We are a consumer garden brand and have our machines made under contract. We need a small robotic lawn mower for owners of family gardens who want the grass kept short without doing it themselves.

1. Volume is 40,000 a year. Aim for a delivered cost of no more than 280 euros, without the dock.
2. The cut is at least 180 mm wide. The owner sets its height without tools, at least from 25 to 50 mm, in steps of 6 mm or less.
3. It runs on 18 V, draws no more than 49 W on average while mowing, and mows for 0.9 hours on a charge. In that time it passes over at least 250 m² of ground.
4. It climbs and crosses slopes of 35%, also on wet grass.
5. It works inside the boundary wire that we already sell, and charges at our present dock. The dock has two sprung pins, 36 mm apart and 124 mm above the ground, which supply 21 V and 1.8 A.
6. It meets EN 50636-2-107. In particular, the blades stand still within 2 seconds of a stop or a lift, an unseen obstacle is met with no more than 5 J, and the foot probe doesn't reach the blades.
7. It stays outdoors all season and gets hosed down: IP56.
8. It is no larger than 700 x 480 x 310 mm and no heavier than 11 kg. People will carry it by its outer covers, and it must not come apart.
9. Stop, start, send home, unlock and ask for status must all work at the machine, without a phone. Its state shows at a glance.
10. A dealer changes blades and battery with ordinary tools, without reaching the electronics.

# The design

**What the slope and the charge ask for**

I size everything at the limit of 11 kg, a weight of 108 N. A 35% slope pulls back with 36 N, and grass adds about 15% of the load on the wheels, 15 N. With wheels of 108 mm radius, 51 N need 5.5 N m, or 2.8 N m for each of two driven wheels. In a turn one wheel may carry it all for a moment.

The charge sets the speed. A cut 200 mm wide must cover 250 m² in 0.9 hours, which needs 0.39 m/s. A brushless planetary gearmotor of 169:1 turns at 41 rpm and gives 0.46 m/s. It is rated at 4.5 N m and peaks at 6.5, so both cases are covered.

The gears can be driven backward, so without current the mower would roll away downhill. A brake that a spring closes therefore sits on the tail of each gearmotor. The slope's 36 N ask for 3.9 N m at the wheels, and 0.03 N m at the motor holds 5.1, enough even if one wheel carries it all. The brake makes the motor 22 mm longer, and 1 W holds it open.

Five 18650 cells hold 18 V x 2.5 Ah = 45 Wh, or 0.92 hours at 49 W. Driving on the flat takes about 12 W (16 N x 0.46 m/s, at 60% efficiency), the electronics perhaps 3 and the two open brakes 2, so some 32 W remain for the blades.

**Layout**

Two rear wheels drive and steer by their difference in speed, and two casters carry the nose. Steered front wheels would need a motor and linkage of their own, and couldn't turn on the spot at the wire. The blade disc lies between casters and drive wheels, and the battery sits low behind the axle, where its weight adds grip.

I consider a wider cut. The skirt stands about 113 mm outside the blade circle to keep feet away. A circle of 260 mm with that margin would be 486 mm wide, which is over the limit. I stay at 200.

**Blades that give way**

A rigid cutter would meet a stone with the energy of the whole rotor, about 30 J (half of 0.0006 kg m² x 314² at 3,000 rpm). Three free blades of hardened stainless 420, 0.6 mm thick, weigh 2.5 g and carry about 0.8 J each, and they swing back. Both long edges are ground, so the disc can reverse. The 55 W motor drives the disc directly, which saves a belt and its guard.

Braking at the motor's peak of 0.3 N m takes 0.0006 x 314 / 0.3 = 0.6 s. That matters because the stop circuit cuts the motor stages after one second.

**Height of cut without a second motor**

Raising the whole chassis would move both drives. Instead only the cutting unit moves: its motor sits in a cup that slides in a fixed guide drum. An actuator would do it, but the cost aim rules it out, so a hand knob does.

I want knob and keys in one opening of the hood, which puts the knob 128 mm behind the disc's axis. A pinion of 22 teeth, an idler of 20 and a cam ring of 66 bridge that distance. One turn of the knob swings the cam by 120°, and its two ramps lift the cup by 40 mm. The cup only rests on them, so it can ride up over a stone.

The ramps climb at about 24°, too steep to hold by friction. The cutter's 10 N put 0.064 N m on the knob. A sprung ball in one of eight pinion holes holds about 0.22 N m and gives steps of 5 mm. Cam and pinion are acetal and the idler is PA6, so they run dry.

**A hood that feels**

The machine must notice a bump from any side and a lift at any corner. Switches behind a bumper strip would feel only the bump, and would sit out in the wet. So the hood floats on four sprung posts over a sealed chassis. Each post is a ball head on a close-wound spring. It leans 18°, which lets the hood drift 30 x sin 18° = 9.3 mm, and its plunger rises up to 6 mm.

Magnets in the plungers and one on the hood act on sensors inside the chassis, so no cable crosses to the hood. Ultrasonic transducers in the nose slow the mower ahead of what they see.

Each ball snaps into an acetal socket meant to hold 100 N. If the hood is lifted at one end, two posts may carry the whole mower, 54 N each.

**Keeping water out**

Tub and lid are PP-GF30, closed by 12 screws on a sponge cord. A thin EPDM bellows joins the moving cup to the tub, shaft seals guard blade and wheel shafts, and a membrane vent levels the pressure. The battery has its own bay, open downward under a sealed hatch with four screws, and unplugs there.

**Wheel bearings**

The gearbox shouldn't carry the wheel, so a PA6-GF30 flange holds a needle bearing and a ball bearing 6801 on the shaft. Their middles are only 8 mm apart, and the wheel's middle lies 33 mm outside the ball bearing. Across the slope, with 54 N on a wheel and 18 N sideways at the ground, the needles take (54 x 33 + 18 x 108) / 8 = 470 N and the ball bearing 520 N. Its static rating is about 1,000 N, so hard drops off a kerb need a test.

Both bearings are pressed into the bare flange. The shaft then slides through and is bonded into the ball bearing's inner ring, so no press force reaches the gearbox.

**Materials and making**

At 40,000 a year nearly every plastic piece is injection moulded. ASA goes only where the owner sees it and the sun reaches it; the large hood frame is cheaper PP in a dark colour, though its skirt and bumpers show too, so it needs a grade stabilised against sunlight, which is still to be chosen. The wheels are PP with moulded lugs, without a rubber tyre, and are moulded round a pressed and sintered steel hub. Blades and charging contacts are stamped, and caster stems and axles are cold headed. The aluminium disc hub is turned, because it must run true at 3,000 rpm.

**Wiring, assembly, service**

Charging leads run along the left wall of the tub and the signal loom along the right. The keypad's lead has a loop long enough for the lid to lie beside the tub.

Casters, wheel drives and cutting unit go into the tub first, then boards and looms, then the lid with keypad and posts. Battery, guards and disc follow from below, then the wheels. The hood snaps on last. Each blade comes off with one hexagon key.

**Check against the brief**

- Cost: not costed. Hand knob, five cells, PP frame and tyreless wheels serve it; the two wheel brakes add to it. Parts, moulds, assembly and delivery have to be priced against the 280 euros before release.
- Cut: met, 200 mm wide, 20 to 60 mm high, in steps of 5.
- Energy: 0.92 hours and about 300 m² follow from a full pack if the mean draw keeps to 49 W; to be tested. The pack has almost no reserve for ageing: 0.9 hours take 44 of its 45 Wh. Nor does it fill up, since five cells need the dock's whole 21 V and the charging diode takes a part. It must get cells of more capacity.
- Slope: torque met, 2.8 N m against 4.5 rated, and 5.5 against a peak of 6.5 on one wheel. Grip of PP lugs on wet grass is to be tested. Standing there costs no current: each brake holds 5.1 N m against the 3.9 that the slope asks for. Whether the braked wheels then slide belongs to the test of grip.
- Wire and dock: the contacts lie behind the nose at the pins' spacing and height. Wire pickup is to be tested. At 1.8 A a charge takes at least 1.4 hours, longer than the mowing.
- Blade stop: 0.6 s by calculation, to be tested. The clauses of EN 50636-2-107 that this list doesn't name have yet to be worked through.
- Impact: met, half of 11 kg x 0.46² = 1.2 J, and the two fast motor rotors add about 2.2 J, together 3.4 J against 5. The springs absorb only about 0.3 J of that; then ribs in the hood strike the lid, with no rubber between. Whether both bear such blows for life has to be calculated; if not, rubber must go between.
- Foot probe: not safe yet, and to be tested. Side guards hang ahead of the wheels, but the blade guard is open in front so that grass meets the blades upright. The skirt, 52 mm above the ground, and 160 mm of distance are too little there for a child's foot, so two rows of bars stand before the blades, with gaps of 10 to 11 mm that pass grass and stop toes. One row hangs from the tub's floor to 30 mm above the ground, for the highest cut, when the guard's own edge is 57 mm up. The other is moulded into the guard and ends 3 mm below the blades, for the lowest cuts, when the blades lie under the fixed bars' ends. Toes thinner than 30 mm can still slip under both rows at the higher cuts, and reach the blades if they are lifted. Past the ends of the fixed row and from the sides, even toes of nearly 50 mm can do so at the two highest cuts: the side guards end 50 mm above the ground, and the blade guard's edge is then 52 to 57 mm up. This hazard stays open: bars, side guards and the guard's edge must reach lower, by an amount to be found with the standard's probe at every height of cut. How cleanly it cuts, whether wet grass clogs the bars, and whether they clear rough ground, has to be tested.
- IP56: to be tested.
- Size and mass: met, 610 x 427 x about 271 mm against 700 x 480 x 310, and 10.2 kg against 11. That leaves 0.8 kg for the straps and the other changes.
- Carrying: missed. Each post bears 27 N on average, or 54 N if two carry it all, against 100, which is to be tested. A jerk that doubles the 54 N would open the snaps and drop the machine, so four straps, fastened from below, must tie the hood to the tub: slack while it floats, taut before a ball leaves its socket, and each proved at several times that load. Their anchors and length have to be worked out: a post rises 6 mm, and its ball leaves the socket within 3 mm more, so the straps must tighten within those 3 mm, of which the hood's sideways drift takes a part.
- Controls: met, with five keys, a light bar and a speaker for status.
- Service: met, both jobs from below.

The model that follows still lacks the hood's straps, the lower guards and the cells of more capacity. It can't be released without them.

design.py (build123d, millimetres) builds the pieces and their assembly, and ends with product, the parts list, where each made piece names the folder of its shop programs. Its other words: bodies: what moves as one, the first standing still; joins: how the copies of a body hold; joints: a tree, each at 0 in the pose drawn; holds_by: the pair that keeps a setting, or hand, or load; stops: copies that meet at the end of a range; loops: pins that close a linkage; couples: gears, screws, belts and cables; followers: pushed along until they touch; rolls: how it runs on the floor; springs: their two ends; cables: drawn only; order: each copy with the way it comes from, and how far; show: about six seconds of the product at work; along: threaded on before the wire is fixed; flexes: a piece that bends as the hinge; yearly: how many are made in a year; spec: the ratings, loads, sizes and flows of such a product; drives: what moves each axis; tools: tool points with their payload; unit: two parts of one bought reducer or screw. Part 1 of 3:

FILE: design.py
"""X points to the rear, y to its right, z up; the origin is on the ground under the drive axle."""
import math
from functools import cache

from build123d import *


# ---- Hood
COVER_WALL, FRAME_WALL = 2.5, 3
FRAME_SET_BACK = 3  # the frame's shell lies this far under the covers' outside
SEAM, SEAM_X = 0.6, 36  # gap between covers; where top cover and rear cover meet
ROOF = [(-430, 199), (-372, 218), (-305, 235), (-238, 248), (-170, 259), (-100, 268), (-35, 273), (30, 272), (94, 259), (150, 238), (210, 210)]  # x and height on the centre line
ROOF_CROWN = 1300  # radius across
FOOT_Z = 88
# The body's right half, one row a rib from the nose round to the tail: foot (x, y), knee (x, y, z), eaves (x, y, drop under the roof), shoulder (x, y)
RIBS = [
    ((-403, 0), (-400, 0, 186), (-366, 0, 0), (-340, 0)),
    ((-402, 45), (-399, 45, 186), (-365, 44, 0), (-339, 42)),
    ((-396, 96), (-393, 94, 185), (-362, 88, 0), (-337, 82)),
    ((-392, 118), (-389, 116, 182), (-360, 111, 0), (-334, 102)),
    ((-384, 133), (-381, 131, 172), (-356, 129, 2), (-332, 118)),
    ((-364, 154), (-361, 152, 146), (-339, 151, 9), (-325, 133)),
    ((-341, 174), (-339, 172, 122), (-321, 167, 18), (-313, 143)),
    ((-326, 183), (-324, 181, 118), (-309, 175, 21), (-303, 148)),
    ((-300, 188), (-299, 186, 118), (-290, 179, 19), (-287, 152)),
    ((-240, 195), (-240, 192, 130), (-238, 186, 13), (-238, 160)),
    ((-150, 202), (-150, 198, 145), (-150, 191, 10), (-150, 167)),
    ((-40, 201), (-40, 196, 155), (-40, 187, 8), (-40, 167)),
    ((60, 196), (60, 190, 160), (60, 181, 10), (60, 163)),
    ((125, 188), (124, 183, 162), (118, 176, 14), (116, 157)),
    ((150, 183), (147, 178, 163), (140, 172, 14), (133, 154)),
    ((166, 175), (162, 169, 164), (155, 164, 11), (141, 148)),
    ((173, 158), (169, 153, 165), (161, 149, 4), (144, 137)),
    ((179, 125), (174, 122, 166), (165, 118, 0), (146, 110)),
    ((183, 65), (179, 64, 167), (170, 62, 0), (149, 58)),
    ((185, 0), (181, 0, 167), (172, 0, 0), (150, 0))]
BLENDS = (9, 6, 6)  # how far the rounding reaches to each side of knee, eaves and shoulder
SKIRT_Z, SKIRT_DRAFT = 52, 2
# The skirt at its lower edge: corners (x, y, radius, bulge of the side that leads there)
SKIRT_FRONT = [(-401, 127, 40, 14), (-331, 190, 45, 2), (-120, 209, 0, 2), (-120, -209, 0, 0), (-331, -190, 45, 2), (-401, -127, 40, 2)]
SKIRT_REAR = [(-190, 211, 0, 0), (173, 202, 34, 7), (173, -202, 34, 22), (-190, -211, 0, 7)]
BELT = [(-440, 174), (-393, 174), (-328, 106), (-140, 106)]  # top of front bumper and skirt, from the side
BELT_BENDS, FRAME_EDGE = (14, 30), 3  # radii of its two corners, and of the edge of bumpers, skirt and arches
ARCH = [(-158, 30), (-156, 80), (-152, 135), (-132, 187), (-91, 224), (-40, 243), (10, 246), (60, 239), (106, 213), (137, 174), (153, 138), (168, 113), (190, 95), (215, 84)]  # top of arch and rear bumper
ARCH_AT_Y, ARCH_FLAT_Y, ARCH_FALL = 176, 170, 0.22  # where that line lies; outside its flat middle the top falls so much for each mm
ARCH_R, ARCH_Z, ARCH_HEEL = 130, 97, 14  # the wheel's opening, and the radius of its rear corner
TOP_EDGE = [(-440, 214), (-356, 211), (-320, 200), (-298, 184), (-224, 106)]  # front edge of the top cover, from the side
BAND_EDGE = [(-218, 119), (-284, 120), (-295, 127), (-300, 141), (-308, 205)]  # the dark triangle inside the front band
TAIL_EDGE = [(140, 145), (172, 166), (200, 182)]  # lower edge of the rear cover
WINDOW = [(-78, 0), (-77, 45), (27, 84), (129, 65), (134, 0)]  # round knob and keypad
BEVEL = [(-78, 0), (-77, 45), (27, 84), (157, 88), (163, 0)]  # the bevel round it, at the height BEVEL_Z
BEVEL_Z, BEVEL_LEAN = 250, 0.8
BADGE_X, BADGE_D, BADGE_T = -272, 84, 1.6
ARROW = [(-330, 0), (-319, 3.5)]  # sunk mark of the way ahead
TOP_SCREW = (-238, 121, 13, 4)  # x, y, diameter and depth of the well
REAR_SCREW = (94, 123, 17, 22)
TOP_BOSSES, BAND_BOSS = [(-335, 60), (-20, 135)], (-379, 60, 186)  # screwed from below
BOSS_DROP = 16
SONAR_Y, CONTACT_Y, NOSE_Z = 55, 18, 124  # transducers and charging contacts in the nose
HOOD_MAGNET_X, HOOD_MAGNET_Z = -280, 179  # the seat of the bump sensor's magnet
BAND_TAB = (-250, 191.2, 12, 101)  # x, y, length and lower end of the tabs that hold the band's tails
BUFFER_Y = (12, 38)  # ribs in nose and tail that end the hood's float on the lid's lip
SIDE_BUFFERS = [(1, 0.35), (4, 0.5)]  # the ribs that end it sideways: the side of the tub that each faces, and how far along it
SPRUE_D, FRAME_SPRUE_X = 6, -135  # where the sprues of top cover and frame are drilled out

# ---- Hood posts
POSTS = [(-265, -85), (-265, 85), (50, -110), (50, 110)]
BUMP, LIFT = 18, 6  # the hood's float: degrees that the posts lean, and mm that they rise
WELL_D, WELL_DEPTH, CAP_SCREW, CAP_NECK = 21, 23, 21, 7
CAP_D, CAP_RING, CAP_GLAND = 28, (20, 1.5), (23, 2.2)  # an O-ring 20 x 1.5 on the cap's spigot keeps water out of the well; diameter and depth of its seat
CAP_T, CAP_GROOVE = 3, (16.4, 2)  # the cap's flange; diameter and width of the groove over it, which holds the boot
BALL_Z, BALL_D = 52, 12
MAGNET, MAGNET_FLOOR = (10, 5), 1.2  # in the foot of each plunger, with its marked south pole down, toward the sensor
SPRING_FROM, SPRING_TO, SPRING_D, SPRING_WIRE = 8, 36, 14, 2  # the close-wound bending spring, over the deck; 7 of its 14 coils are free, and the hood yields from 15 N to 55 N
SPRING_THREAD = (11, 7)  # diameter and length of the round threads that its ends are screwed onto; their pitch is the wire's
BUMP_WAY = (BALL_Z - (SPRING_FROM + SPRING_TO) / 2) * math.sin(math.radians(BUMP))
LIFT_SPRING = (17.2, 0.8, WELL_DEPTH - 3)  # outside, wire and fitted length; with the boot it takes 4 N to lift a post until it trips, and 8 N or more hang on it
PLUNGER_FLATS, HEAD_HEX = 18, 8  # for the two spanners that screw a post together
SOCKET_TOP, SOCKET_T, SOCKET_R, SOCKET_SCREW = 60, 3, 8.6, 13
SOCKET_LIP, SOCKET_SLIT = 0.7, 1.6  # how far its four fingers reach under the ball, and the slits between them
SOCKET_TURNS = (90, 90, 0, 0)

# ---- Chassis
WALL, RIM_Z, DECK_Z = 3.5, 147, 166
LIP, EAR_H, LID_CORD, LID_GROOVE = 3.8, 7, 5.5, 6.6  # the lid's lip and lugs; the sponge cord wedges in its groove, and the rim squeezes it to 3.6
TUB = [(-368, 92), (-325, 138), (-215, 150), (-125, 130), (118, 130), (148, 100)]  # right half at the rim
TUB_R, TUB_DRAFT = 25, 2
FRONT_FLOOR, REAR_FLOOR, STEP_X = 96, 58, -37
EARS = [(-376, 80), (-315, 148), (-205, 157), (-70, 139), (70, 139), (157, 60)]  # lid screws
HUMP = [(-212, 36), (-192, 57), (-125, 57), (-80, 78), (20, 90), (90, 82), (140, 72)]  # the lid's raised middle
CONSOLE_Z = 237
BATTERY_X, BATTERY = 84, (70, 96, 21)
BAY, BAY_TOP, BAY_CORD, BAY_SLOT = (72, 124), 84.5, 3, (60, 53)  # the battery's bay opens downward; its lead leaves by the slot
HATCH_T, HATCH_SCREWS = 5, [(x, y) for x in (-47, 47) for y in (-38, 38)]
LOOM_X, LOOM_Y, LOOM_Z, LEAD_FORK = (-180, -120, -60), 104, 115, (-60, -62, 141)  # forks that grip the looms, and the blade motor's lead
MAIN_BOARD_AT, MAIN_BOARD, MAIN_HOLES = (84, 0, 131), [(-52, 118), (36, 118), (52, 102)], [(x, y) for x in (-47, 47) for y in (-92, 0, 92)]  # it reaches under the rear posts
FRONT_BOARD_AT, FRONT_BOARD, FRONT_HOLES = (-269, 0, 131), (46, 216), [(x, y) for x in (-15, 15) for y in (-55, 55)]
BOARD_T = 1.6
MAIN_SOCKETS = {"left motor": (-42, -66), "blade motor": (-42, -24), "battery": (-42, 22), "right motor": (-42, 66), "charger": (0, -90), "front": (0, 90), "keypad": (42, 20)}
FRONT_SOCKETS = {"left sonar": (-15, -40), "speaker": (-15, -16), "right sonar": (-15, 40), "main": (15, 40)}
KEYPAD_SOCKET, RAIN_SOCKET, KEYPAD_BARS = (14, 0), (45, 20), (-8, 56)  # bars of the lid carry the keypad's board
CONTACT_T, CONTACT_W, CONTACT_REACH, CONTACT_BEND, CONTACT_BOLT, CONTACT_HOLE = 0.8, 12, 24, 2, 11, 4.3
CONTACT_SLEEVE, CONTACT_GLAND = (6, 4), (10, 1.1)  # a brass sleeve takes the bolt's pull through the wall; an O-ring 6 x 1.5 lies round it, under the strip
SLEEVE_L, SLEEVE_FLOOR = 13, 3
SPEAKER_X, SPEAKER_D, VENT_AT = -328, 40, (-95, 112)
PILOT = {2.2: 1.6, 2.9: 2.1, 3.5: 2.6, 4.2: 3.1, 5.5: 4.1}  # holes for thread-forming screws, at their bottom

# ---- Side guards, ahead of the wheels
FENDER_X, FENDER_L, FENDER_Y, FENDER_Z, FENDER_RIB, FENDER_SCREW = -191, 118, 172, 50, 11, (28, 119)

# ---- Toe guard, ahead of the blades: radii and end from the disc's axis, degrees between bars, heights from the ground
TOE_R, TOE_END, TOE_PITCH, TOE_Z, TOE_BAND_Z = (112, 118), -48, 7, 30, 70

# ---- Drive wheels
WHEEL_R, TYRE_R, TYRE_STEP, WHEEL_W, WHEEL_Y, LUGS = 108, 101, 96, 34, 201, 18
RING_R, COVER_R, COVER_RIM, COVER_H, CAP_R = 89, 82, 1.5, 11.5, 21
POCKET, POCKETS = [(25, 7), (50, 16), (75, 8)], 5  # radius and half width of a pocket in the wheel cover
HUB_FACE, SHAFT_D, SHAFT_HEX, HEX_L = -13, 12, 10, 25  # where the shaft ends, under the wheel's face
WHEEL_JOURNAL = SHAFT_D - 0.03  # beyond the needles the shaft is ground under size, and slides through the bearing 6801
WHEEL_HUB_HEX, WHEEL_HUB_WEB, WHEEL_HUB_LIP = 20, 4, 2  # the steel hub that the wheel is moulded round
SNAP_R, SNAP_NECK = 20.3, (-4.4, 0.4)
PAD_Y, SPIGOT_D, SPIGOT_L, FLANGE_BOLTS, GEARBOX_BOLTS = 142, 48, 8, 33, 18  # motor flange
WHEEL_RATIO, GEARBOX_PILOT = 169, (17, 2)

# ---- Casters
CASTER_X, CASTER_Y, CASTER_R, CASTER_W, TRAIL = -320, 100, 38, 22, 28
FORK_TOP, FORK_GAP, FORK_BOSS, TOWER_FROM, TOWER_TO = 88, 32, 12, 91, 123  # the tread runs 5 clear of the fork all round
STEM_D, AXLE_D = 8, 6

# ---- Cutting unit; heights of what rides with it count from the blades
DISC_X, CUT_Z, CUT_TRAVEL, CUT_D = -155, 40, 20, 200
BLADE, BLADE_T, BLADE_HOLE, BLADE_BEVEL = (35, 18), 0.6, 6.3, 20
PIVOT_R, DISC_R, HUB_BOLTS = 74, 86, 15
CUP_R, CUP_FLOOR, CUP_TOP, LUG_Z, LUG_D = 36, 29, 146, 138, 8
MOTOR_BOLTS, GUARD_BOLTS = 19, 30
SEAT_Z, SEAT_R, DRUM_BOLTS, SLEEVE_FOOT, SLEEVE_TOP = 132, 55, 76, 108, 204
MODULE, CAM_TEETH, IDLER_TEETH, PINION_TEETH, GEAR_Z, GEAR_W = 2, 66, 20, 22, 140, 8
IDLER_X = DISC_X + MODULE * (CAM_TEETH + IDLER_TEETH) / 2
KNOB_X = IDLER_X + MODULE * (IDLER_TEETH + PINION_TEETH) / 2
CAM_SWING = 180 * PINION_TEETH / CAM_TEETH  # for half a turn of the knob
RAMP_R, STOP_R, STOP_D = (40, 43.8), 53, 6.5
DETENT_R, DETENTS, DETENT_BALL, DETENT_HOLE = 13.8, 8, 8, 6.2
KNOB_SHAFT_D, KNOB_SHAFT_TO, PINION_HUB = 8, 256, 14
KNOB_SCREW, KNOB_SCREW_Z, KNOB_SEAL_Z = (3, 16), CONSOLE_Z + 6, CONSOLE_Z - 1  # the cross screw lies under the knob's skirt, where a key reaches it
KNOB_HUB, KNOB_HUB_FLAT = 16, 7

# ---- Knob and keypad; the keypad's sizes lie along its slope
KNOB_Z, KNOB_H, KNOB_R, KNOB_TOP_R, KNOB_LOBES = 246, 23, 32, 21.5, 6
PAD_AT, PAD_SLOPE, PAD_H, PAD_WALL = (56.5, 0, 219.5), 17, 9, 2.2
PAD = [(-57, 62), (-38, 78), (84, 62)]
PAD_BEVEL = (10, 2.5)  # width and fall of the bevel along its front edge
PAD_SCREWS = [(u, side * v) for u, v in ((-51.8, 18), (-51.8, 54), (-34, 72.2), (6, 67), (46, 61.7), (77.2, 56.6)) for side in (-1, 1)]  # on the rim, which they press onto the mat
RAIN_SCREWS, RAIN_DISH = [(78, -4.5), (78, 4.5)], (7, 18, 0.6)  # the rain sensor's electrodes lie in a dish where the panel's water runs off, under the hood's edge
PAD_SPIGOT = 5.4  # where the bosses pass through the mat
BIG_KEY = [(-23, 5), (-23, 64), (21, 58), (21, 5)]
START_KEY = [(37, -16), (37, 16), (61, 16), (61, -16)]
SIDE_KEY = [(37, 21), (37, 56), (58, 53), (61, 21)]
SWITCHES = {"stop": [(u, v) for u in (-12, 10) for v in (-47, -19)], "info": [(-1, 33)], "unlock": [(48, -38)], "start": [(49, 0)], "home": [(48, 38)]}  # one under each corner of the stop key
KEY_TRAVEL, MAT_T, DOME_H, PIP_Z = 1.3, 1.5, 5, 2  # the switches close after 0.55; a press on the stop key's edge moves the nearest by 1
DRAINS, DRAIN_Z = (-30, 30), 3.2  # in the low end of the keypad's housing
BAR_U, BAR, LENS_AT, LENS_D = 30.5, (3.6, 120), (-30, 62), 7
KEY_BOARD, KEY_HOLES = [(-38, 66), (-23, 66), (-16, 56), (38, 56), (71, 42), (71, 22), (63, 14)], [(u, side * v) for u, v in ((-32, 40), (67, 30)) for side in (-1, 1)]


# ---- Drawing aids
def inset(points, by, closed=True):
    """The outline whose sides lie `by` to the right of these."""
    out, n = [], len(points)
    for k, p in enumerate(points):
        ends = [(points[k - 1], p)] * (closed or k > 0) + [(p, points[(k + 1) % n])] * (closed or k < n - 1)
        normals = [Vector(w.Y, -w.X) for w in ((Vector(b) - Vector(a)).normalized() for a, b in ends)]
        q = Vector(p) + (normals[0] + normals[-1]) * (by / (1 + normals[0].dot(normals[-1])))
        out.append((q.X, q.Y))
    return out


def both_sides(half):
    """A closed, clockwise outline from its right half."""
    return half + [(x, -y, *z) for x, y, *z in half[::-1] if y]


def pairs(*spots):
    return [(x, side * y) for x, y, *_ in spots for side in (-1, 1)]


def around(radius, count, start=0):
    return [(radius * math.cos(a), radius * math.sin(a)) for a in (math.radians(start + 360 * k / count) for k in range(count))]


def slope(degrees):
    return math.tan(math.radians(degrees))


def eased(points, closed=True):
    """The points that a smooth curve passes when it follows a chain of corners."""
    p, n = [Vector(q) for q in points], len(points)
    return [(p[k - 1] + p[k] * 4 + p[(k + 1) % n]) / 6 if closed or 0 < k < n - 1 else p[k] for k in range(n)]


def chain(*points):
    return [Edge.make_line(a, b) for a, b in zip(points, points[1:])]


def rounded(points, radius, by=0.0):
    """A clockwise outline with round corners, drawn in by `by`."""
    face = Face(Wire.make_polygon(inset(points, by)[::-1]))
    return face.fillet_2d(radius - by, face.vertices()) if radius > by else face


def bulged(corners, by=0.0):
    """A plan that is alike on both sides, drawn in by `by`, from corners (x, y, radius, bulge of the side that leads there)."""
    points = [(x, -y) for x, y in inset([c[:2] for c in corners], by)]
    with BuildSketch(mode=Mode.PRIVATE) as plan:
        with BuildLine():
            for k, corner in enumerate(corners):
                SagittaArc(points[k - 1], points[k], -corner[3]) if corner[3] else Line(points[k - 1], points[k])
        make_face()
        for point, corner in zip(points, corners):
            if corner[2]:
                fillet(plan.vertices().sort_by_distance(point)[0], corner[2] - by)
    return plan.sketch.face()


def pad(face, root, tip, draft=1.0):
    """A plan that has its size at the height `root`, and narrows by the draft toward `tip`."""
    way = Vector(0, 0, abs(tip - root))
    solid = Solid.extrude_taper(face, way, draft) if draft else Solid.extrude(face, way)
    return Pos(0, 0, root) * (solid if tip > root else solid.mirror(Plane.XY))


def turned(*profile):
    """A body of revolution about z, from points (radius, z)."""
    return Solid.revolve(Face(Wire.make_polygon([(r, 0, z) for r, z in profile])), 360, Axis.Z)


def peg(d, root, tip, draft=1.0):
    """A round boss or hole, d across at its tip and wider by the draft toward its root."""
    return turned((0, root), (d / 2 + abs(tip - root) * slope(draft), root), (d / 2, tip), (0, tip))


def rod(d, z0, z1):
    return peg(d, z0, z1, 0)


def pilot(screw, mouth, bottom):
    return peg(PILOT[screw], mouth, bottom, 0.55)


def rib(a, b, root, tip, thick=2.6):
    way = Vector(b) - Vector(a)
    return Pos(*a) * Rot(0, 0, math.degrees(math.atan2(way.Y, way.X))) * pad(rounded(both_sides([(0, thick / 2), (way.length, thick / 2)]), 0), root, tip, 0.6)


def cord(plan, d):
    """A round cord that follows the outline of a plan."""
    path = plan.outer_wire()
    with BuildPart() as ring:
        with BuildSketch(Plane(path @ 0, z_dir=path % 0)):
            Circle(d / 2)
        sweep(path=path)
    return ring.part


def across(edges):
    """A side view, drawn in x and z, carried right across the mower."""
    return Solid.extrude(Plane.XZ.offset(260) * Face(Wire(edges)), (0, 520, 0))


def under(line):
    """All that lies under a line of the side view."""
    return across(chain((line[0][0], 0), *line, (line[-1][0], 0), (line[0][0], 0)))


def hollowed(outer, inner):
    """The shell between two bodies that stand on the same plane, open below."""
    (floor, *outside), (mouth, *inside) = (sorted(body.faces(), key=lambda f: f.bounding_box(optimal=False).max.Z) for body in (outer, inner))
    return Solid(Shell([*outside, *inside, Face(floor.outer_wire(), [mouth.outer_wire()])])).fix()


def put(shape, *spots, mode=Mode.ADD):
    """Adds a feature to the piece in hand at each of these places."""
    with Locations(*spots or [(0, 0)]):
        add(shape, mode=mode)


def cut(shape, *spots):
    put(shape, *spots, mode=Mode.SUBTRACT)


def gear_outline(teeth, backlash=0.3):
    """Involute teeth of 20 degrees, one of them on +x."""
    pitch = MODULE * teeth / 2
    base, root, tip = pitch * math.cos(math.radians(20)), pitch - 1.25 * MODULE, pitch + MODULE
    involute = lambda r: math.tan(a := math.acos(base / r)) - a
    half = lambda r: (math.pi * MODULE - backlash) / (4 * pitch) + involute(pitch) - involute(max(r, base))
    start, edges = max(base, root), []
    for k in range(teeth):
        at = lambda r, side, n=k: (r * math.cos(a := 2 * math.pi * n / teeth + side * half(r)), r * math.sin(a))
        flank = (start, (2 * start + tip) / 3, tip)
        edges += chain(at(root, -1), at(start, -1)) if start > root else []
        edges += [Edge.make_three_point_arc(*(at(r, -1) for r in flank)), *chain(at(tip, -1), at(tip, 1)), Edge.make_three_point_arc(*(at(r, 1) for r in flank[::-1]))]
        edges += chain(*[at(start, 1)] * (start > root), at(root, 1), at(root, -1, k + 1))
    return Face(Wire(edges))


# ---- The hood's sculpted bodies
@cache
def roof_line():
    line = Edge.make_spline(ROOF)
    return [line @ (k / 600) for k in range(601)]


def roof_z(x, y):
    """Height of the roof between the shoulders."""
    a, b = next((a, b) for a, b in zip(roof_line(), roof_line()[1:]) if b.X > x)
    return a.Y + (b.Y - a.Y) * (x - a.X) / (b.X - a.X) - y * y / (2 * ROOF_CROWN)


@cache
def skin(depth=0.0):
    """The body that the covers follow, `depth` under its outside: strips lofted between rings that run all round it."""
    foot, knee, eaves, shoulder = (eased(both_sides([rib[k] for rib in RIBS])) for k in range(4))
    net = [[Vector(p.X, p.Y, FOOT_Z) for p in foot], knee, [Vector(p.X, p.Y, roof_z(p.X, p.Y) - p.Z) for p in eaves]]
    net += [[Vector(p.X * f, p.Y * f, roof_z(p.X * f, p.Y * f)) for p in shoulder] for f in (1, 0.85, 0.68, 0.5, 0.32, 0.16, 0.05)]
    count, rings = len(foot), []
    for j, ring in enumerate(net):
        rings.append([])
        near = net[max(j - 1, 0):j + 2]
        for k, p in enumerate(ring):
            along = (ring[(k + 1) % count] - p).normalized() + (p - ring[k - 1]).normalized()
            inward = [along.cross(b[k] - a[k]).normalized() for a, b in zip(near, near[1:])]
            q = p + (inward[0] + inward[-1]) * (depth / (1 + inward[0].dot(inward[-1])))
            rings[-1].append(Vector(q.X, q.Y, {0: FOOT_Z, len(net) - 1: roof_z(0, 0) - depth}.get(j, q.Z)))

    def wire(points):
        sides = points[:count // 2 + 1], points[count // 2:] + points[:1]
        return Wire([Edge.make_spline(p, [Vector(0, p[1].Y), Vector(0, -p[-2].Y)], parameters=list(range(len(p))), scale=False) for p in sides])

    last = wire(rings[0])
    faces = [Face(last)]
    for j, reach in enumerate(BLENDS, 1):
        before, after = ([p + (q - p).normalized() * reach for p, q in zip(rings[j], rings[j + way])] for way in (-1, 1))
        blend = [wire(before), wire([(a + p * 2 + b) / 4 for a, p, b in zip(before, rings[j], after)]), wire(after)]
        faces += Shell.make_loft([last, blend[0]], ruled=True).faces() + Shell.make_loft(blend).faces()
        last = blend[-1]
    roof = [last, *map(wire, rings[4:])]
    return Solid(Shell(faces + Shell.make_loft(roof).faces() + [Face(roof[-1])])).fix()


@cache
def arches(depth=0.0, stations=(-250, -ARCH_FLAT_Y, ARCH_FLAT_Y, 250)):
    """All that lies under the top of the wheel arches and the rear bumper."""
    sections = []
    for y in stations:
        line = eased([(x, y, z) for x, z in inset(ARCH, depth + (abs(y) - ARCH_AT_Y) * ARCH_FALL, closed=False)], closed=False)
        sections.append(Wire([Edge.make_spline(line, parameters=list(range(len(line)))), *chain(line[-1], (line[-1].X, y, 0), (line[0].X, y, 0), line[0])]))
    return Solid.make_loft(sections, ruled=True)


def belt(depth=0.0):
    """All that lies under the top of the front bumper and the skirt."""
    line = inset(BELT, depth, closed=False)
    with BuildLine(mode=Mode.PRIVATE) as top:
        FilletPolyline(*line, radius=[BELT_BENDS[0] - depth, BELT_BENDS[1] + depth])
    return across([*top.edges(), *chain(line[-1], (line[-1][0], 0), (line[0][0], 0), line[0])])


@cache
def frame_body(depth=0.0):
    """Skirt, bumpers, arches and the shell under the covers as one body, `depth` under its outside."""
    with BuildPart(mode=Mode.PRIVATE) as body:
        for plan, top in ((SKIRT_FRONT, belt(depth)), (SKIRT_REAR, arches(depth))):
            skirt = (pad(bulged(plan, depth), SKIRT_Z, 262, SKIRT_DRAFT) & top).solid()
            sides = skirt.faces().filter_by(GeomType.CONE).edges()
            brow = [e for face in skirt.faces() if face.normal_at().Z > 0.15 for e in face.edges() if e in sides]
            add(skirt if depth else skirt.fillet(FRAME_EDGE, brow))
        add(skin(FRAME_SET_BACK + depth))
    return body.part.solid()


def bevel(depth=0.0):
    """The funnel that sinks the window into the roof."""
    grow = depth * math.hypot(1, BEVEL_LEAN)
    return Solid.make_loft([Pos(0, 0, z) * rounded(inset(both_sides(BEVEL), -grow - (z - BEVEL_Z) * BEVEL_LEAN), r + grow).outer_wire() for z, r in ((212.5, 3), (285, 20))], ruled=True)


def window():
    return pad(rounded(both_sides(WINDOW), 9, -0.5), 290, 200, 0.6)


def wheel_openings():
    with BuildSketch(mode=Mode.PRIVATE) as side:
        with BuildLine():
            arc = ThreePointArc((-ARCH_R, ARCH_Z + 5), (0, ARCH_Z + ARCH_R), (ARCH_R - 3, ARCH_Z + 5))
            heel = TangentArc((ARCH_R - 2, SKIRT_Z + ARCH_HEEL), (ARCH_R - 2 + ARCH_HEEL, SKIRT_Z - 0.5), tangent=(1, -39))
            Line(arc @ 1, heel @ 0)
            Polyline(heel @ 1, (ARCH_R + ARCH_HEEL, 0), (-ARCH_R - 6, 0), arc @ 0)
        make_face()
    return [Solid.extrude(Plane.XZ.offset(y) * side.face(), (0, 80, 0)) for y in (240, -160)]


def frame_window():
    """Clears the covers' funnel, and spares the cups of the rear posts."""
    return pad(rounded(both_sides([(-104, 64), (27, 110), (154, 96), (158, 0)]), 15), 290, 205, 1) - [Pos(*post) * peg(40, 200, 246) for post in POSTS[2:]]


def arch_seats():
    return [arches(-SEAM / 2, (side * 160, side * 250)) for side in (-1, 1)]


def top_cover_waste():
    """What lies under and behind the top cover's edge."""
    return [under([*TOP_EDGE[:-1], (TOP_EDGE[-1][0], BELT[-1][1] + SEAM / 2), (SEAM_X - 1.8, BELT[-1][1] + SEAM / 2), (SEAM_X + 0.3, 300), (260, 300)]), *arch_seats()]


def rear_cover_waste():
    return [under([(-460, 300), (SEAM_X + SEAM - 0.4, 300), (SEAM_X + SEAM + 1.2, TAIL_EDGE[0][1]), *TAIL_EDGE, (260, TAIL_EDGE[-1][1])]), *arch_seats()]


def band_floor():
    """What lies under the band's lower edge, and round its tabs."""
    x, _, length, end = BAND_TAB
    tab = [(x - length / 2, 108), (x - length / 2 + 1, end), (x + length / 2 - 1, end), (x + length / 2, 108)]
    return belt(-SEAM / 2) - across(chain(*tab, tab[0]))


def band_side():
    """The front band from the side: what lies between the bumper and the top cover, less the dark triangle."""
    with BuildSketch(mode=Mode.PRIVATE) as side:
        edge = inset(TOP_EDGE, SEAM, closed=False)
        Polygon((edge[0][0] + 5, SKIRT_Z), (edge[-1][0], SKIRT_Z), *edge[:0:-1], (edge[0][0] + 5, edge[0][1]), align=None)
        Polygon((BAND_EDGE[0][0], BAND_EDGE[-1][1]), *BAND_EDGE[::-1], align=None, mode=Mode.SUBTRACT)
    return across(side.edges()) - band_floor()


def badge_place(x=BADGE_X, sunk=1.2):
    tilt = math.degrees(math.atan2(roof_z(x + 30, 0) - roof_z(x - 30, 0), 60))
    return Pos(x, 0, roof_z(x, 0) - sunk) * Rot(0, -tilt, 0)


def well_floor(screw):
    return round(roof_z(*screw[:2]) - screw[3])


def boss_foot(spot):
    return spot[2] if len(spot) > 2 else round(roof_z(*spot) - BOSS_DROP)


def at_both(spot, shape):
    return [Pos(*at) * shape for at in pairs(spot)]


def cover_bodies(screws=(), bosses=(), sunk=True, recesses=()):
    """A cover's outside with its wells, and the room inside it less its bosses."""
    wells, posts = [bevel()] * sunk + list(recesses), [bevel(COVER_WALL)] * sunk
    for screw in screws:
        wells += at_both(screw, peg(screw[2] - 0.8, 290, well_floor(screw)))
        posts += at_both(screw, peg(screw[2] + 4, 290, well_floor(screw) - COVER_WALL))
    for spot in bosses:
        foot = boss_foot(spot)
        posts += at_both(spot, peg(7, foot + 45, foot) - pilot(3.5, foot, foot + 13))
    return (skin() - wells).solid(), (skin(COVER_WALL) - posts).solid()


def screw_holes(screw):
    return at_both(screw, rod(6, well_floor(screw) + 0.2, well_floor(screw) - 4))


def sprue_hole(x):
    return Pos(x, 0) * rod(SPRUE_D, 290, roof_z(x, 0) - 12)


# ---- Hood
@cache
def top_cover_bodies():
    arrow = badge_place(ARROW[1][0], 0.6) * pad(rounded(both_sides([(x - ARROW[1][0], y) for x, y in ARROW]), 0), 1.5, 0, 5)
    return cover_bodies([TOP_SCREW], TOP_BOSSES, recesses=[badge_place() * peg(BADGE_D + 0.4, 8, 0, 14), arrow])


def make_top_cover():
    with BuildPart() as cover:
        add(hollowed(*top_cover_bodies()))
        cut([*top_cover_waste(), window(), *screw_holes(TOP_SCREW), sprue_hole(BADGE_X)])
    return cover.part


@cache
def rear_cover_bodies():
    return cover_bodies([REAR_SCREW])


def make_rear_cover():
    with BuildPart() as cover:
        add(hollowed(*rear_cover_bodies()))
        cut([*rear_cover_waste(), window(), *screw_holes(REAR_SCREW)])
    return cover.part


@cache
def band_bodies():
    return cover_bodies(bosses=[BAND_BOSS], sunk=False)


def make_front_band():
    with BuildPart() as band:
        add(hollowed(*band_bodies()))
        add(band_side(), mode=Mode.INTERSECT)
    return band.part


def make_badge():
    with BuildPart() as badge:
        with BuildSketch(Plane.XZ):
            with BuildLine():
                Polyline((0, BADGE_T + 0.6), (0, 0), (BADGE_D / 2, 0), (BADGE_D / 2 - 0.2, BADGE_T))
                TangentArc((0, BADGE_T + 0.6), (BADGE_D / 2 - 0.2, BADGE_T), tangent=(1, 0))
            make_face()
        revolve()
    return badge.part


def frame_cups():
    """The cups that hang in the frame: place, bore, height of the floor, and the hole in it."""
    cups = [(screw, screw[2] + 5, well_floor(screw) - COVER_WALL, 0) for screw in (TOP_SCREW, REAR_SCREW)]
    return cups + [(spot, 9, boss_foot(spot), 3.9) for spot in (*TOP_BOSSES, BAND_BOSS)]


POST_CUP, POST_CUP_FLOOR = 30, DECK_Z + SOCKET_TOP + 10  # over the rear posts, where the roof is high


def post_seat(root):
    """What hangs from the frame over a post: a seat that lies on the ball, and two bosses for the socket."""
    seat = peg(9.4, root, BALL_Z + 4.3) - peg(4.6, BALL_Z, root, 0.6) - Pos(0, 0, BALL_Z) * Solid.make_sphere(BALL_D / 2)
    return [seat, *[Pos(x, 0) * (peg(6.4, root, SOCKET_TOP) - pilot(2.9, SOCKET_TOP, SOCKET_TOP + 7)) for x in (-SOCKET_SCREW, SOCKET_SCREW)]]


def buffer_rib(at, way, top):
    """It faces that point of the tub's rim, and meets the lid's lip when the hood has floated its way along x or y."""
    lean = (top - RIM_Z) * slope(0.6)
    edge = at + way * (LIP + BUMP_WAY * max(abs(way.X), abs(way.Y)) - lean)
    return rib(tuple(edge)[:2], tuple(edge + way * 55)[:2], top, RIM_Z - 1, 2.4 + 2 * lean)


@cache
def frame_bodies():
    """The frame's outside and the room inside it, with its cups, its buffer ribs, the posts' seats and the tube for the bump sensor's magnet."""
    bores = [Pos(HOOD_MAGNET_X, 0) * peg(6, 260, HOOD_MAGNET_Z + 14.5)]
    cups = [Pos(HOOD_MAGNET_X, 0) * (peg(11, 260, HOOD_MAGNET_Z) - pilot(4.2, HOOD_MAGNET_Z, HOOD_MAGNET_Z + 12))]
    cups += [buffer_rib(Vector(end, y), Vector(way, 0), top) for end, way, top in ((TUB[0][0], -1, 215), (TUB[-1][0], 1, 240)) for at in BUFFER_Y for y in (-at, at)]
    for k, share in SIDE_BUFFERS:
        a, b = Vector(TUB[k]), Vector(TUB[k + 1])
        buffer = buffer_rib(a + (b - a) * share, Vector(a.Y - b.Y, b.X - a.X).normalized(), 240)
        cups += [buffer, buffer.mirror(Plane.XZ)]
    for k, (post, turn) in enumerate(zip(POSTS, SOCKET_TURNS)):
        cups += [Pos(*post, DECK_Z) * Rot(0, 0, turn) * part for part in post_seat(SOCKET_TOP + (15 if k < 2 else 8))]
    bores += at_both(POSTS[-1], peg(POST_CUP, 290, POST_CUP_FLOOR))
    cups += at_both(POSTS[-1], peg(POST_CUP + 5.5, 290, POST_CUP_FLOOR - FRAME_WALL))
    for spot, bore, floor, hole in frame_cups():
        inside, cup = peg(bore, 290, floor), peg(bore + 5.5, 290, floor - FRAME_WALL)
        bores += at_both(spot, inside if hole else inside + pilot(5.5, floor, floor - 17.5))
        cups += at_both(spot, cup if hole else cup + peg(10.5, floor - 1, floor - 20))
    return (frame_body() - bores).solid(), (frame_body(FRAME_WALL) - cups).solid()


def frame_holes():
    x, y, length, _ = BAND_TAB
    slots = [Pos(x, side * y) * Rot(0, 0, 6 * side) * pad(Face.make_rect(length + 1, 3.3), BELT[-1][1] + 1, BELT[-1][1] - FRAME_WALL - 1, 0) for side in (-1, 1)]
    drains = at_both((POSTS[-1][0], POSTS[-1][1] + 11), rod(3, POST_CUP_FLOOR + 1, POST_CUP_FLOOR - FRAME_WALL - 1))
    return slots + drains + [Pos(*at) * rod(hole, floor + 1, floor - FRAME_WALL - 1) for spot, _, floor, hole in frame_cups() if hole for at in pairs(spot)]


def make_hood_frame():
    with BuildPart() as frame:
        add(hollowed(*frame_bodies()))
        cut([*wheel_openings(), frame_window(), *frame_holes(), *nose_windows(), sprue_hole(FRAME_SPRUE_X)])
    return frame.part


def nose_windows():
    """Where the transducers look out and the dock's pins come in."""
    return [Pos(0, y, NOSE_Z) * Rot(0, 90, 0) * peg(d, -470, -402) for at, d in ((SONAR_Y, 30), (CONTACT_Y, 20)) for y in (-at, at)]


# ---- Hood posts: each stands on the lid's deck, z = 0
def make_post_cap():
    with BuildPart() as cap:
        with BuildSketch():
            SlotCenterToCenter(2 * CAP_SCREW, 11)
            Circle(CAP_D / 2)
        extrude(amount=CAP_T)
        put(turned((0, -3), (WELL_D / 2 - 0.3, -3), (WELL_D / 2 - 0.1, 0), (0, 0)))
        put(peg(17.6, CAP_T, CAP_NECK))
        cut(ring(CAP_GROOVE[0], CAP_D, CAP_GROOVE[1], CAP_T))
        cut(turned((0, -3), (8.9, -3), (8.8, 0), (6.25, 0), (6.15, CAP_NECK), (0, CAP_NECK)))
        cut(rod(3.2, 0, CAP_T), (-CAP_SCREW, 0), (CAP_SCREW, 0))
    return cap.part


def spring_spigot(root, way):
    """A moulded round thread, which takes three and a half of the spring's coils."""
    d, length = SPRING_THREAD
    return [(d / 2, root), (d / 2, root + (length - 1) * way), (d / 2 - 0.8, root + length * way)]


def magnet_slot(reach):
    """The magnet slides in from the side, and the lift spring then shuts it in."""
    with BuildSketch(mode=Mode.PRIVATE) as plan:
        Circle(MAGNET[0] / 2 - 0.05)
        Rectangle(reach, MAGNET[0] - 0.1, align=(Align.MIN, Align.CENTER))
    return pad(plan.face(), MAGNET_FLOOR - WELL_DEPTH, MAGNET_FLOOR - WELL_DEPTH + MAGNET[1] + 0.1, 0)


def make_post_plunger():
    floor, foot, end = -WELL_DEPTH, WELL_D / 2 - 0.35, SPRING_FROM + SPRING_THREAD[1]
    with BuildPart() as plunger:
        put(turned((0, floor), (2, floor), (foot, floor + 0.1), (foot, floor + 3), (7.2, floor + 3), (7.2, -LIFT), (6.05, -LIFT), (6.05, SPRING_FROM), *spring_spigot(SPRING_FROM, 1), (0, end)))
        with Locations(*pairs((0, PLUNGER_FLATS / 2 + 2))):
            Box(WELL_D, 4, 3 * WELL_DEPTH, mode=Mode.SUBTRACT)
        cut(magnet_slot(WELL_D))
        cut(peg(5.4, end, floor + 9, 0.7))
    return plunger.part


def make_post_head():
    end = SPRING_TO - SPRING_THREAD[1]
    with BuildPart() as head:
        put(turned((0, end), *spring_spigot(SPRING_TO, -1)[::-1], (8.85, SPRING_TO + 0.15), (8.85, SPRING_TO + 2.85), (3.8, SPRING_TO + 3), (3.5, BALL_Z - 3), (0, BALL_Z - 3)))
        with BuildSketch(Plane.XY.offset(SPRING_TO + 2)):
            RegularPolygon(HEAD_HEX / 2, 6, major_radius=False, rotation=30)
        extrude(amount=5)
        with Locations((0, 0, BALL_Z)):
            Sphere(BALL_D / 2)
        cut(peg(4.2, end, BALL_Z + 2.5, 0.7))
    return head.part


def folded(line, wall):
    """A thin rubber sleeve round z, whose inside follows the points (radius, z) upward."""
    return turned(*line, *inset(line, wall, closed=False)[::-1])


BOOT_FOLDS, BOOT_WALL = 4, 0.9  # deep, thin folds: 0.4 N for each mm that the post rises
BOOT_PITCH = (SPRING_TO - CAP_NECK) / BOOT_FOLDS
BOOT_LIP, BOOT_BEAD = 14, (15.5, 20)  # bore of the lip that hooks over the head's flange; bore and outside of the bead that sits in the cap's groove
BOOT_BREATHER = 1.3  # under the top fold, out of the rain: shut-in air would hold the plunger down
BOOT = [(8.4, CAP_T), (8.4, CAP_NECK), *[(15.5 if k % 2 else 9, CAP_NECK + BOOT_PITCH * k / 2) for k in range(1, 2 * BOOT_FOLDS)], (8.4, SPRING_TO), (8.4, SPRING_TO + 3), (BOOT_LIP / 2, SPRING_TO + 3)]


def make_post_boot():
    with BuildPart() as boot:
        put(folded(BOOT, BOOT_WALL))
        put(ring(*BOOT_BEAD, CAP_GROOVE[1], CAP_T))
        cut(Plane.YZ * rod(BOOT_BREATHER, 0, CAP_D / 2), (0, 0, SPRING_TO - BOOT_PITCH))
    return boot.part


SOCKET_MOUTH = BALL_D / 2 - SOCKET_LIP
SOCKET_WAIST = BALL_Z - math.sqrt((BALL_D / 2 + 0.05) ** 2 - SOCKET_MOUTH ** 2)


def socket_bore(top):
    """The room for the ball, from the fingers' lips upward."""
    r = BALL_D / 2 + 0.05
    seat = Edge.make_tangent_arc((r, 0, BALL_Z), (0, 0, -1), (SOCKET_MOUTH, 0, SOCKET_WAIST))
    return Solid.revolve(Face(Wire([seat, *chain(seat @ 1, (0, 0, SOCKET_WAIST), (0, 0, top), (r + (top - BALL_Z) * slope(0.8), 0, top), seat @ 0)])), 360, Axis.Z)


def make_post_socket():
    """Four stiff fingers that snap under the ball. A palm presses it on, and it holds 100 N, four times what hangs on it when the mower is carried by its hood."""
    root, tip = SOCKET_TOP - SOCKET_T, SOCKET_WAIST - 2.5
    with BuildPart() as socket:
        with BuildSketch(Plane.XY.offset(root)):
            SlotCenterToCenter(2 * SOCKET_SCREW, 8)
            Circle(SOCKET_R + 1.6)
        extrude(amount=SOCKET_T, taper=1)
        put(peg(2 * SOCKET_R, root, tip, 0.6))
        cut(socket_bore(SOCKET_TOP))
        cut(turned((0, tip), (SOCKET_MOUTH + 1.6, tip), (SOCKET_MOUTH, SOCKET_WAIST), (0, SOCKET_WAIST)))
        with PolarLocations(0, 2, 45, 180):
            add(rib((-SOCKET_R - 2, 0), (SOCKET_R + 2, 0), tip, root, SOCKET_SLIT), mode=Mode.SUBTRACT)
        cut(rod(3.2, root, SOCKET_TOP), (-SOCKET_SCREW, 0), (SOCKET_SCREW, 0))
    return socket.part


def make_bending_spring():
    """Its end coils are the nut threads."""
    (d, length), long = SPRING_THREAD, SPRING_TO - SPRING_FROM
    with BuildPart() as spring:
        put(rod(SPRING_D, 0, long))
        cut([rod(SPRING_D - 2 * SPRING_WIRE, 0, long), rod(d, 0, length), rod(d, long - length, long)])
    return spring.part


def coil(outer, wire, length):
    with BuildPart() as spring:
        with BuildSketch():
            Circle(outer / 2)
            Circle(outer / 2 - wire, mode=Mode.SUBTRACT)
        extrude(amount=length)
    return spring.part


def make_lift_spring():
    return coil(*LIFT_SPRING)


# ---- Chassis
def tub_plan(by=0.0):
    return rounded(both_sides(TUB), TUB_R, by)


def rim_band(outer, inner, z0, z1):
    """A band that runs round the tub's rim, between two distances in from its outside."""
    return pad(tub_plan(outer), z0, z1, 0) - pad(tub_plan(inner), z0, z1, 0)


def ear(spot, tip, web):
    """A lug for a lid screw, with its web to the wall."""
    wall = tub_plan(1).outer_wire().closest_points(Vertex(*spot, 0))[0]
    way = (wall - Vector(spot)).normalized()
    plan = Pos(*spot) * Rot(0, 0, math.degrees(math.atan2(way.Y, way.X))) * rounded(both_sides([(0, web / 2), ((wall - Vector(spot)).length, web / 2)]), 0)
    return [Pos(*spot) * peg(9.4, RIM_Z, tip), pad(plan, RIM_Z, tip)]


def bay_plan(by=0.0):
    return rounded(oblong(*BAY), 5, by)


def cable_fork(x, y, z, d):
    """An upright fork on the front floor, which grips a cable of diameter d whose middle lies at z."""
    top = z + 5
    return rib((x, y - 7), (x, y + 7), FRONT_FLOOR + 1, top, 2.4 + (top - FRONT_FLOOR) / 50) - pad(Pos(x, y) * Face.make_rect(8, d + 0.1), top, z - 2.6, 0.6)


def standoffs():
    """Tall bosses, cored from below: place, the floor they stand on, their top, their screw and their draft."""
    spots = [((DISC_X + x, y), FRONT_FLOOR, SEAT_Z, 3.5, 3) for x, y in around(DRUM_BOLTS, 8, 22.5)]
    spots += [((FRONT_BOARD_AT[0] + x, y), FRONT_FLOOR, FRONT_BOARD_AT[2], 2.9, 3) for x, y in FRONT_HOLES]
    return spots + [((MAIN_BOARD_AT[0] + x, y), REAR_FLOOR, MAIN_BOARD_AT[2], 2.9, 2) for x, y in MAIN_HOLES]


def motor_place(side):
    """On the tub's motor pad, z outward."""
    return Rot(0, 0, 90 + 90 * side) * Pos(0, -PAD_Y, WHEEL_R) * Rot(90, 0, 0)


def nose_place(y):
    """On the outside of the tub's front wall, z forward."""
    return Pos(TUB[0][0], y, NOSE_Z) * Rot(0, -90, 0)


def motor_bore():
    """Takes the flange's spigot, and its O-ring 48 x 2."""
    r = SPIGOT_D / 2 + 0.1
    return turned((0, 0), (r + 1.9, 0), (r + 1.5, -0.6), (r + 1.5, -3), (r + 0.2, -3), (r, -20), (0, -20))


def sonar_bore():
    return turned((0, 22), (10.2, 22), (10, 22 - SLEEVE_L), (9, 22 - SLEEVE_L), (8.8, -8), (0, -8))

CONTACT_SEAT = -1.35  # the outside of the wall under a contact
CONTACT_BACK = CONTACT_SEAT - CONTACT_SLEEVE[1]


def contact_bore():
    """Takes the contact's sleeve and O-ring."""
    (gland, deep), r = CONTACT_GLAND, CONTACT_SLEEVE[0] / 2 + 0.05
    return Pos(CONTACT_BOLT, 0) * turned((0, 1), (gland / 2, 1), (gland / 2, CONTACT_SEAT - deep), (r, CONTACT_SEAT - deep), (r, CONTACT_BACK - 0.3), (0, CONTACT_BACK - 0.3))


SPEAKER_HOLES = [(SPEAKER_X + x, y) for x, y in [(0, 0), *around(6.5, 6), *around(13, 12, 15)]]
SPEAKER_SCREWS = [(SPEAKER_X, y) for y in (-24.5, 24.5)]
FENDER_SCREWS = pairs(*[(FENDER_X + way * FENDER_SCREW[0], FENDER_SCREW[1]) for way in (-1, 1)])
TOE_SCREWS = pairs((-254, 26), (-213, 84))


def make_tub():
    def body(by):
        floors = [(-400, FRONT_FLOOR), (STEP_X - 1.5, FRONT_FLOOR), (STEP_X, REAR_FLOOR), (180, REAR_FLOOR)]
        solid = pad(tub_plan(by), RIM_Z, 40, TUB_DRAFT) - under(inset(floors, -by, closed=False))
        return solid.fillet(8 - by, [e for e in solid.edges() if e.bounding_box().max.Z < REAR_FLOOR + by + 1 and e.center().X > STEP_X + 20])

    front, rear = FRONT_FLOOR + WALL, REAR_FLOOR + WALL
    with BuildPart() as tub:
        add(body(0))
        cut(body(WALL))
        put(rim_band(0, WALL, RIM_Z, RIM_Z + 3))
        for spot in pairs(*EARS):
            put(ear(spot, RIM_Z - 16, 4))
        cut(pilot(4.2, RIM_Z, RIM_Z - 14), *pairs(*EARS))
        # Collar for the cutting unit, with ribs to the bosses of its eight screws
        put(peg(2 * SEAT_R + 6, front - 1, SEAT_Z - 2), (DISC_X, 0))
        put([rib(a, b, front - 1, SEAT_Z - 6, 3) for a, b in zip(around(SEAT_R, 8, 22.5), around(DRUM_BOLTS, 8, 22.5))], (DISC_X, 0))
        cut(peg(2 * SEAT_R, FRONT_FLOOR, SEAT_Z), (DISC_X, 0))
        # Floor ribs, and the forks for the looms
        put([rib((x, -reach), (x, reach), front - 1, front + 10) for x, reach in ((-300, 78), (-245, 145.5))])
        put([rib((-245, y), (STEP_X, y), front - 1, front + 10) for y in (-86, 86)])
        put([cable_fork(x, side * LOOM_Y, LOOM_Z, d) for x in LOOM_X for side, d in ((-1, 2.5), (1, 4))] + [cable_fork(*LEAD_FORK, 5)])
        # The battery's bay, and the bosses of its hatch
        put([rib((x, -125.5), (x, 125.5), rear - 1, rear + 12) for x in (20, BATTERY_X)])
        put(pad(bay_plan(-3), REAR_FLOOR + 1, BAY_TOP + 3, 1.5), (BATTERY_X, 0))
        cut(pad(bay_plan(), REAR_FLOOR, BAY_TOP, 1.5), (BATTERY_X, 0))
        cut(pad(rounded(oblong(18, 12), 4), BAY_TOP, BAY_TOP + 3), BAY_SLOT)
        put([Pos(*spot) * peg(8, rear - 1, REAR_FLOOR + 12.5) for spot in HATCH_SCREWS], (BATTERY_X, 0))
        cut([Pos(*spot) * pilot(3.5, REAR_FLOOR, REAR_FLOOR + 10) for spot in HATCH_SCREWS], (BATTERY_X, 0))
        put([Pos(*spot) * peg(2.5 * screw - 0.3, floor + 1, top, draft) for spot, floor, top, screw, draft in standoffs()])
        cut([Pos(*spot) * hole for spot, floor, top, screw, draft in standoffs() for hole in (pilot(screw, top, top - 12), peg(3.6, floor, top - 14.5, draft))])
        put(peg(8, front - 1, FRONT_FLOOR + 13), *FENDER_SCREWS, *TOE_SCREWS)
        cut(pilot(3.5, FRONT_FLOOR, FRONT_FLOOR + 11), *FENDER_SCREWS, *TOE_SCREWS)
        # Caster towers, each for two bearings 608; the stem's collar and clip keep them in, however tight the moulded seats come out
        put([rib(a, b, front - 1, front + 12, 3) & body(1) for x, y in pairs((CASTER_X, CASTER_Y)) for a, b in (((x, 0.6 * y), (x, 1.5 * y)), ((x - 55, y), (-245, y)))])
        put(turned((0, TOWER_FROM), (13.7, TOWER_FROM), (13.9, FRONT_FLOOR + 1), (13.4, TOWER_TO), (0, TOWER_TO)), *pairs((CASTER_X, CASTER_Y)))
        seat = [(11.4, 0), (10.98, 0.6), (10.98, 7), (9.9, 7)]
        cut(turned((0, TOWER_FROM), *[(r, TOWER_FROM + z) for r, z in seat], (9.7, (TOWER_FROM + TOWER_TO) / 2), *[(r, TOWER_TO - z) for r, z in seat[::-1]], (0, TOWER_TO)), *pairs((CASTER_X, CASTER_Y)))
        # Motor pads
        for side in (-1, 1):
            put(peg(SPIGOT_D + 8, -15, 0), motor_place(side))
            put([Pos(*spot) * peg(9, -15, 0) for spot in around(FLANGE_BOLTS, 4, 45)], motor_place(side))
            put([rib(a, b, -15, 0, 3.6) for a, b in zip(around(SPIGOT_D / 2, 4, 45), around(FLANGE_BOLTS, 4, 45))], motor_place(side))
            cut(motor_bore(), motor_place(side))
            cut([Pos(*spot) * pilot(4.2, 0, -13.5) for spot in around(FLANGE_BOLTS, 4, 45)], motor_place(side))
        # Nose: tubes for the transducers, pads for the charging contacts
        for side in (-1, 1):
            put(peg(26, -2.5, 22), nose_place(side * SONAR_Y))
            cut(sonar_bore(), nose_place(side * SONAR_Y))
            put(rib((TUB[0][0] + 3.9, side * CONTACT_Y - 7), (TUB[0][0] + 3.9, side * CONTACT_Y + 7), front - 1, NOSE_Z + CONTACT_BOLT + 6, 3.6))
            put([rib((TUB[0][0] + 3.9, y), (TUB[0][0] + 7.4, y), front - 1, NOSE_Z + CONTACT_BOLT + 4, 2.8) for y in (-4.65, 4.65)], (0, side * CONTACT_Y))  # they hold the thin nut
            cut(pad(Pos(CONTACT_BOLT - 7, 0) * Face.make_rect(29, CONTACT_W + 0.6), 1, CONTACT_SEAT), nose_place(side * CONTACT_Y))
            cut(contact_bore(), nose_place(side * CONTACT_Y))
        # The speaker's ring and grille, and the seat of the vent
        put(turned((20.1, front - 1), (22.4, front - 1), (22.3, front + 3.5), (20.2, front + 3.5)), (SPEAKER_X, 0))
        put(peg(6.5, front - 1, front + 4), *SPEAKER_SCREWS)
        cut(pilot(2.9, front + 4, FRONT_FLOOR + 1.5), *SPEAKER_SCREWS)
        cut(peg(3, FRONT_FLOOR, front), *SPEAKER_HOLES)
        cut(peg(12, FRONT_FLOOR, front), VENT_AT)
    return tub.part


def make_tower_cap():
    """Stretched over a caster tower, it shuts the way through the bearings."""
    with BuildPart() as cap:
        put(turned((12.8, -7), (15, -7), (15, 1), (11, 6.5), (0, 6.5), (0, 4.7), (10, 4.7), (12.4, 1.2), (12.4, 0), (12.8, 0)))
    return cap.part


def make_side_guard():
    """Keeps toes from the blades. It hangs under the tub's floor, z = 0, and y counts from the mower's middle."""
    half, inner, outer, low = FENDER_L / 2, FENDER_SCREW[1] - 8, FENDER_Y + FENDER_RIB, FENDER_Z - FRONT_FLOOR
    with BuildPart() as guard:
        put(pad(rounded([(-half - 1, inner), (-half - 1, outer + 1), (half + 1, outer + 1), (half + 1, inner)], 4), 0, -3))
        put(rib((-half, FENDER_Y - 1.7), (half, FENDER_Y - 1.7), -2, low, 3.4))
        put([rib((x, FENDER_Y - 1.5), (x, outer), -2, low + 0.5, 3) for x in (-45, 0, 45)])
        put([rib((x, inner + 3), (x, FENDER_Y - 1.5), -2, -12) for x in (-45, 0, 45)])
        cut(rod(3.9, -3, 0), *[(way * FENDER_SCREW[0], FENDER_SCREW[1]) for way in (-1, 1)])
    return guard.part


def toe_bars(inner, outer, reach, root, tip, thick):
    """Upright bars ahead of the disc, `reach` of them to each side of the middle one."""
    return [rib(*[around(r, 1, 180 + TOE_PITCH * k)[0] for r in (inner, outer)], root, tip, thick) for k in range(-reach, reach + 1)]


def make_toe_guard():
    """It hangs under the tub's floor, on the disc's axis; heights from the ground. A band stiffens its bars."""
    (inner, outer), floor = TOE_R, FRONT_FLOOR
    front = under([(-130, floor + 4), (TOE_END, floor + 4)])
    with BuildPart() as guard:
        put(turned((94, floor - 3), (outer + 1.5, floor - 3), (outer + 1.5, floor), (94, floor)) & front)
        put(turned((inner + 2, TOE_BAND_Z), (outer - 1, TOE_BAND_Z), (outer - 0.7, floor - 2), (inner + 1.7, floor - 2)) & front)
        put(toe_bars(inner, outer, 9, floor - 2, TOE_Z, 4.4))
        cut(rod(3.9, floor - 3, floor), *[(x - DISC_X, y) for x, y in TOE_SCREWS])
    return guard.part


def keypad_place():
    """On the lid's sloping seat, z square to it."""
    return Pos(*PAD_AT) * Rot(0, PAD_SLOPE, 0)


def flat(u, w):
    """The x of a point on the keypad's slope."""
    return (keypad_place() * Pos(u, 0, w)).position.X


def keypad_bars(thick=3.4, deep=18):
    """They lie close under the keypad's board, and take a hand's blow on the keys."""
    tops = [keypad_place() * Pos(u, 0, -BOARD_T - 0.1) for u in KEYPAD_BARS]
    return [rib((at.X, -95), (at.X, 95), at.Z + 2, at.Z - deep, thick).split(Plane(top), Keep.BOTTOM) for top in tops for at in [top.position]]


def lid_openings():
    """The opening for the keypad's board, and the holes of its screws: these lean, so each hole is a short slot along the mould's pull."""
    plan = [(flat(u, -1), v) for u, v in both_sides(KEY_BOARD)]
    board = Solid.make_loft([Pos(0, 0, z) * Wire.make_polygon(inset(plan, -gap)) for z, gap in ((245, 1.6), (190, 1))], ruled=True)
    slot = rounded(oblong(4.5, 3.4), 1.2)
    return [board, *[Pos((keypad_place() * Pos(u, v, -WALL / 2)).position) * pad(slot, 4, -4, 0.6) for u, v in PAD_SCREWS + RAIN_SCREWS]]


def make_lid():
    kink = PAD_AT[0] - (CONSOLE_Z - PAD_AT[2]) / slope(PAD_SLOPE)
    roof = [(-230, CONSOLE_Z - 8), (-120, CONSOLE_Z), (kink, CONSOLE_Z), (160, CONSOLE_Z - (160 - kink) * slope(PAD_SLOPE))]

    def body(by):
        deck = pad(tub_plan(WALL + 1 + by), RIM_Z, DECK_Z - by, 3)
        deck = deck.fillet(5 - by, deck.edges().group_by(Axis.Z)[-1])
        return deck + (pad(rounded(both_sides(HUMP), 14, by), RIM_Z + 8, 250, 2) & under(inset(roof, by, closed=False)))

    inner = DECK_Z - WALL
    with BuildPart() as lid:
        add(body(0))
        put(rim_band(-LIP, WALL + 2, RIM_Z, RIM_Z + 9) & pad(tub_plan(-LIP), RIM_Z, RIM_Z + 9, 2))
        cut(body(WALL))
        cut(pad(tub_plan(-0.9), RIM_Z, RIM_Z + LID_GROOVE, 1.5) - pad(tub_plan(WALL + 0.6), RIM_Z + LID_GROOVE, RIM_Z, 1.5))
        for spot in pairs(*EARS):
            put([part - pad(tub_plan(-2), RIM_Z, RIM_Z + EAR_H, 0) for part in ear(spot, RIM_Z + EAR_H, 6)])
        cut(peg(4.6, RIM_Z + EAR_H, RIM_Z), *pairs(*EARS))
        # Wells of the hood posts
        put(peg(WELL_D + 5, inner + 1, DECK_Z - WELL_DEPTH - 2.5), *POSTS)
        put(peg(6.5, inner + 1, DECK_Z - 10), *cap_screws())
        put(rib((-CAP_SCREW, 0), (CAP_SCREW, 0), inner + 1, DECK_Z - 9, 3.6), *POSTS)
        put(peg(CAP_D, inner + 0.5, DECK_Z), *POSTS[2:])  # a flat land where the deck's edge falls away
        cut(peg(WELL_D - 0.4, DECK_Z, DECK_Z - WELL_DEPTH, 0.5), *POSTS)
        cut(peg(CAP_GLAND[0], DECK_Z, DECK_Z - CAP_GLAND[1]), *POSTS)
        cut(peg(CAP_GLAND[0], DECK_Z, DECK_Z - 0.6, 30), *POSTS)  # the O-ring's lead-in
        cut(pilot(2.9, DECK_Z, DECK_Z - 8), *cap_screws())
        # Bearing and seal of the knob's shaft, and two pegs that keep the cam ring down
        put(turned((0, CONSOLE_Z - 14), (7, CONSOLE_Z - 14), (7.6, KNOB_SEAL_Z), (8.6, KNOB_SEAL_Z), (8.5, KNOB_SEAL_Z + 3), (0, KNOB_SEAL_Z + 3)), (KNOB_X, 0))
        r = KNOB_SHAFT_D / 2
        cut(turned((0, CONSOLE_Z - 14), (r + 1.2, CONSOLE_Z - 14), (r + 0.25, CONSOLE_Z - 12), (r + 0.1, KNOB_SEAL_Z), (r + 1.6, KNOB_SEAL_Z), (r + 1.6, KNOB_SEAL_Z + 3), (0, KNOB_SEAL_Z + 3)), (KNOB_X, 0))
        put(peg(4, inner + 1, GEAR_Z + GEAR_W + 0.5), *pairs((DISC_X, 62)))
        # Ribs under the deck
        put([rib((-345, y), (-215, y), inner + 1, inner - 8) for y in (-50, 50)] + [rib((x, side * y), (x, side * 124), inner + 1, inner - 8) for x, y in ((-170, 56), (-100, 67)) for side in (-1, 1)])
        cut(lid_openings())
        put([bar & body(1) for bar in keypad_bars()])
    return lid.part


def cap_screws():
    return [(x + way * CAP_SCREW, y) for x, y in POSTS for way in (-1, 1)]


HATCH_GROOVE = (-1.8, -5.4)  # for the sponge cord, counted inward from the bay's edge
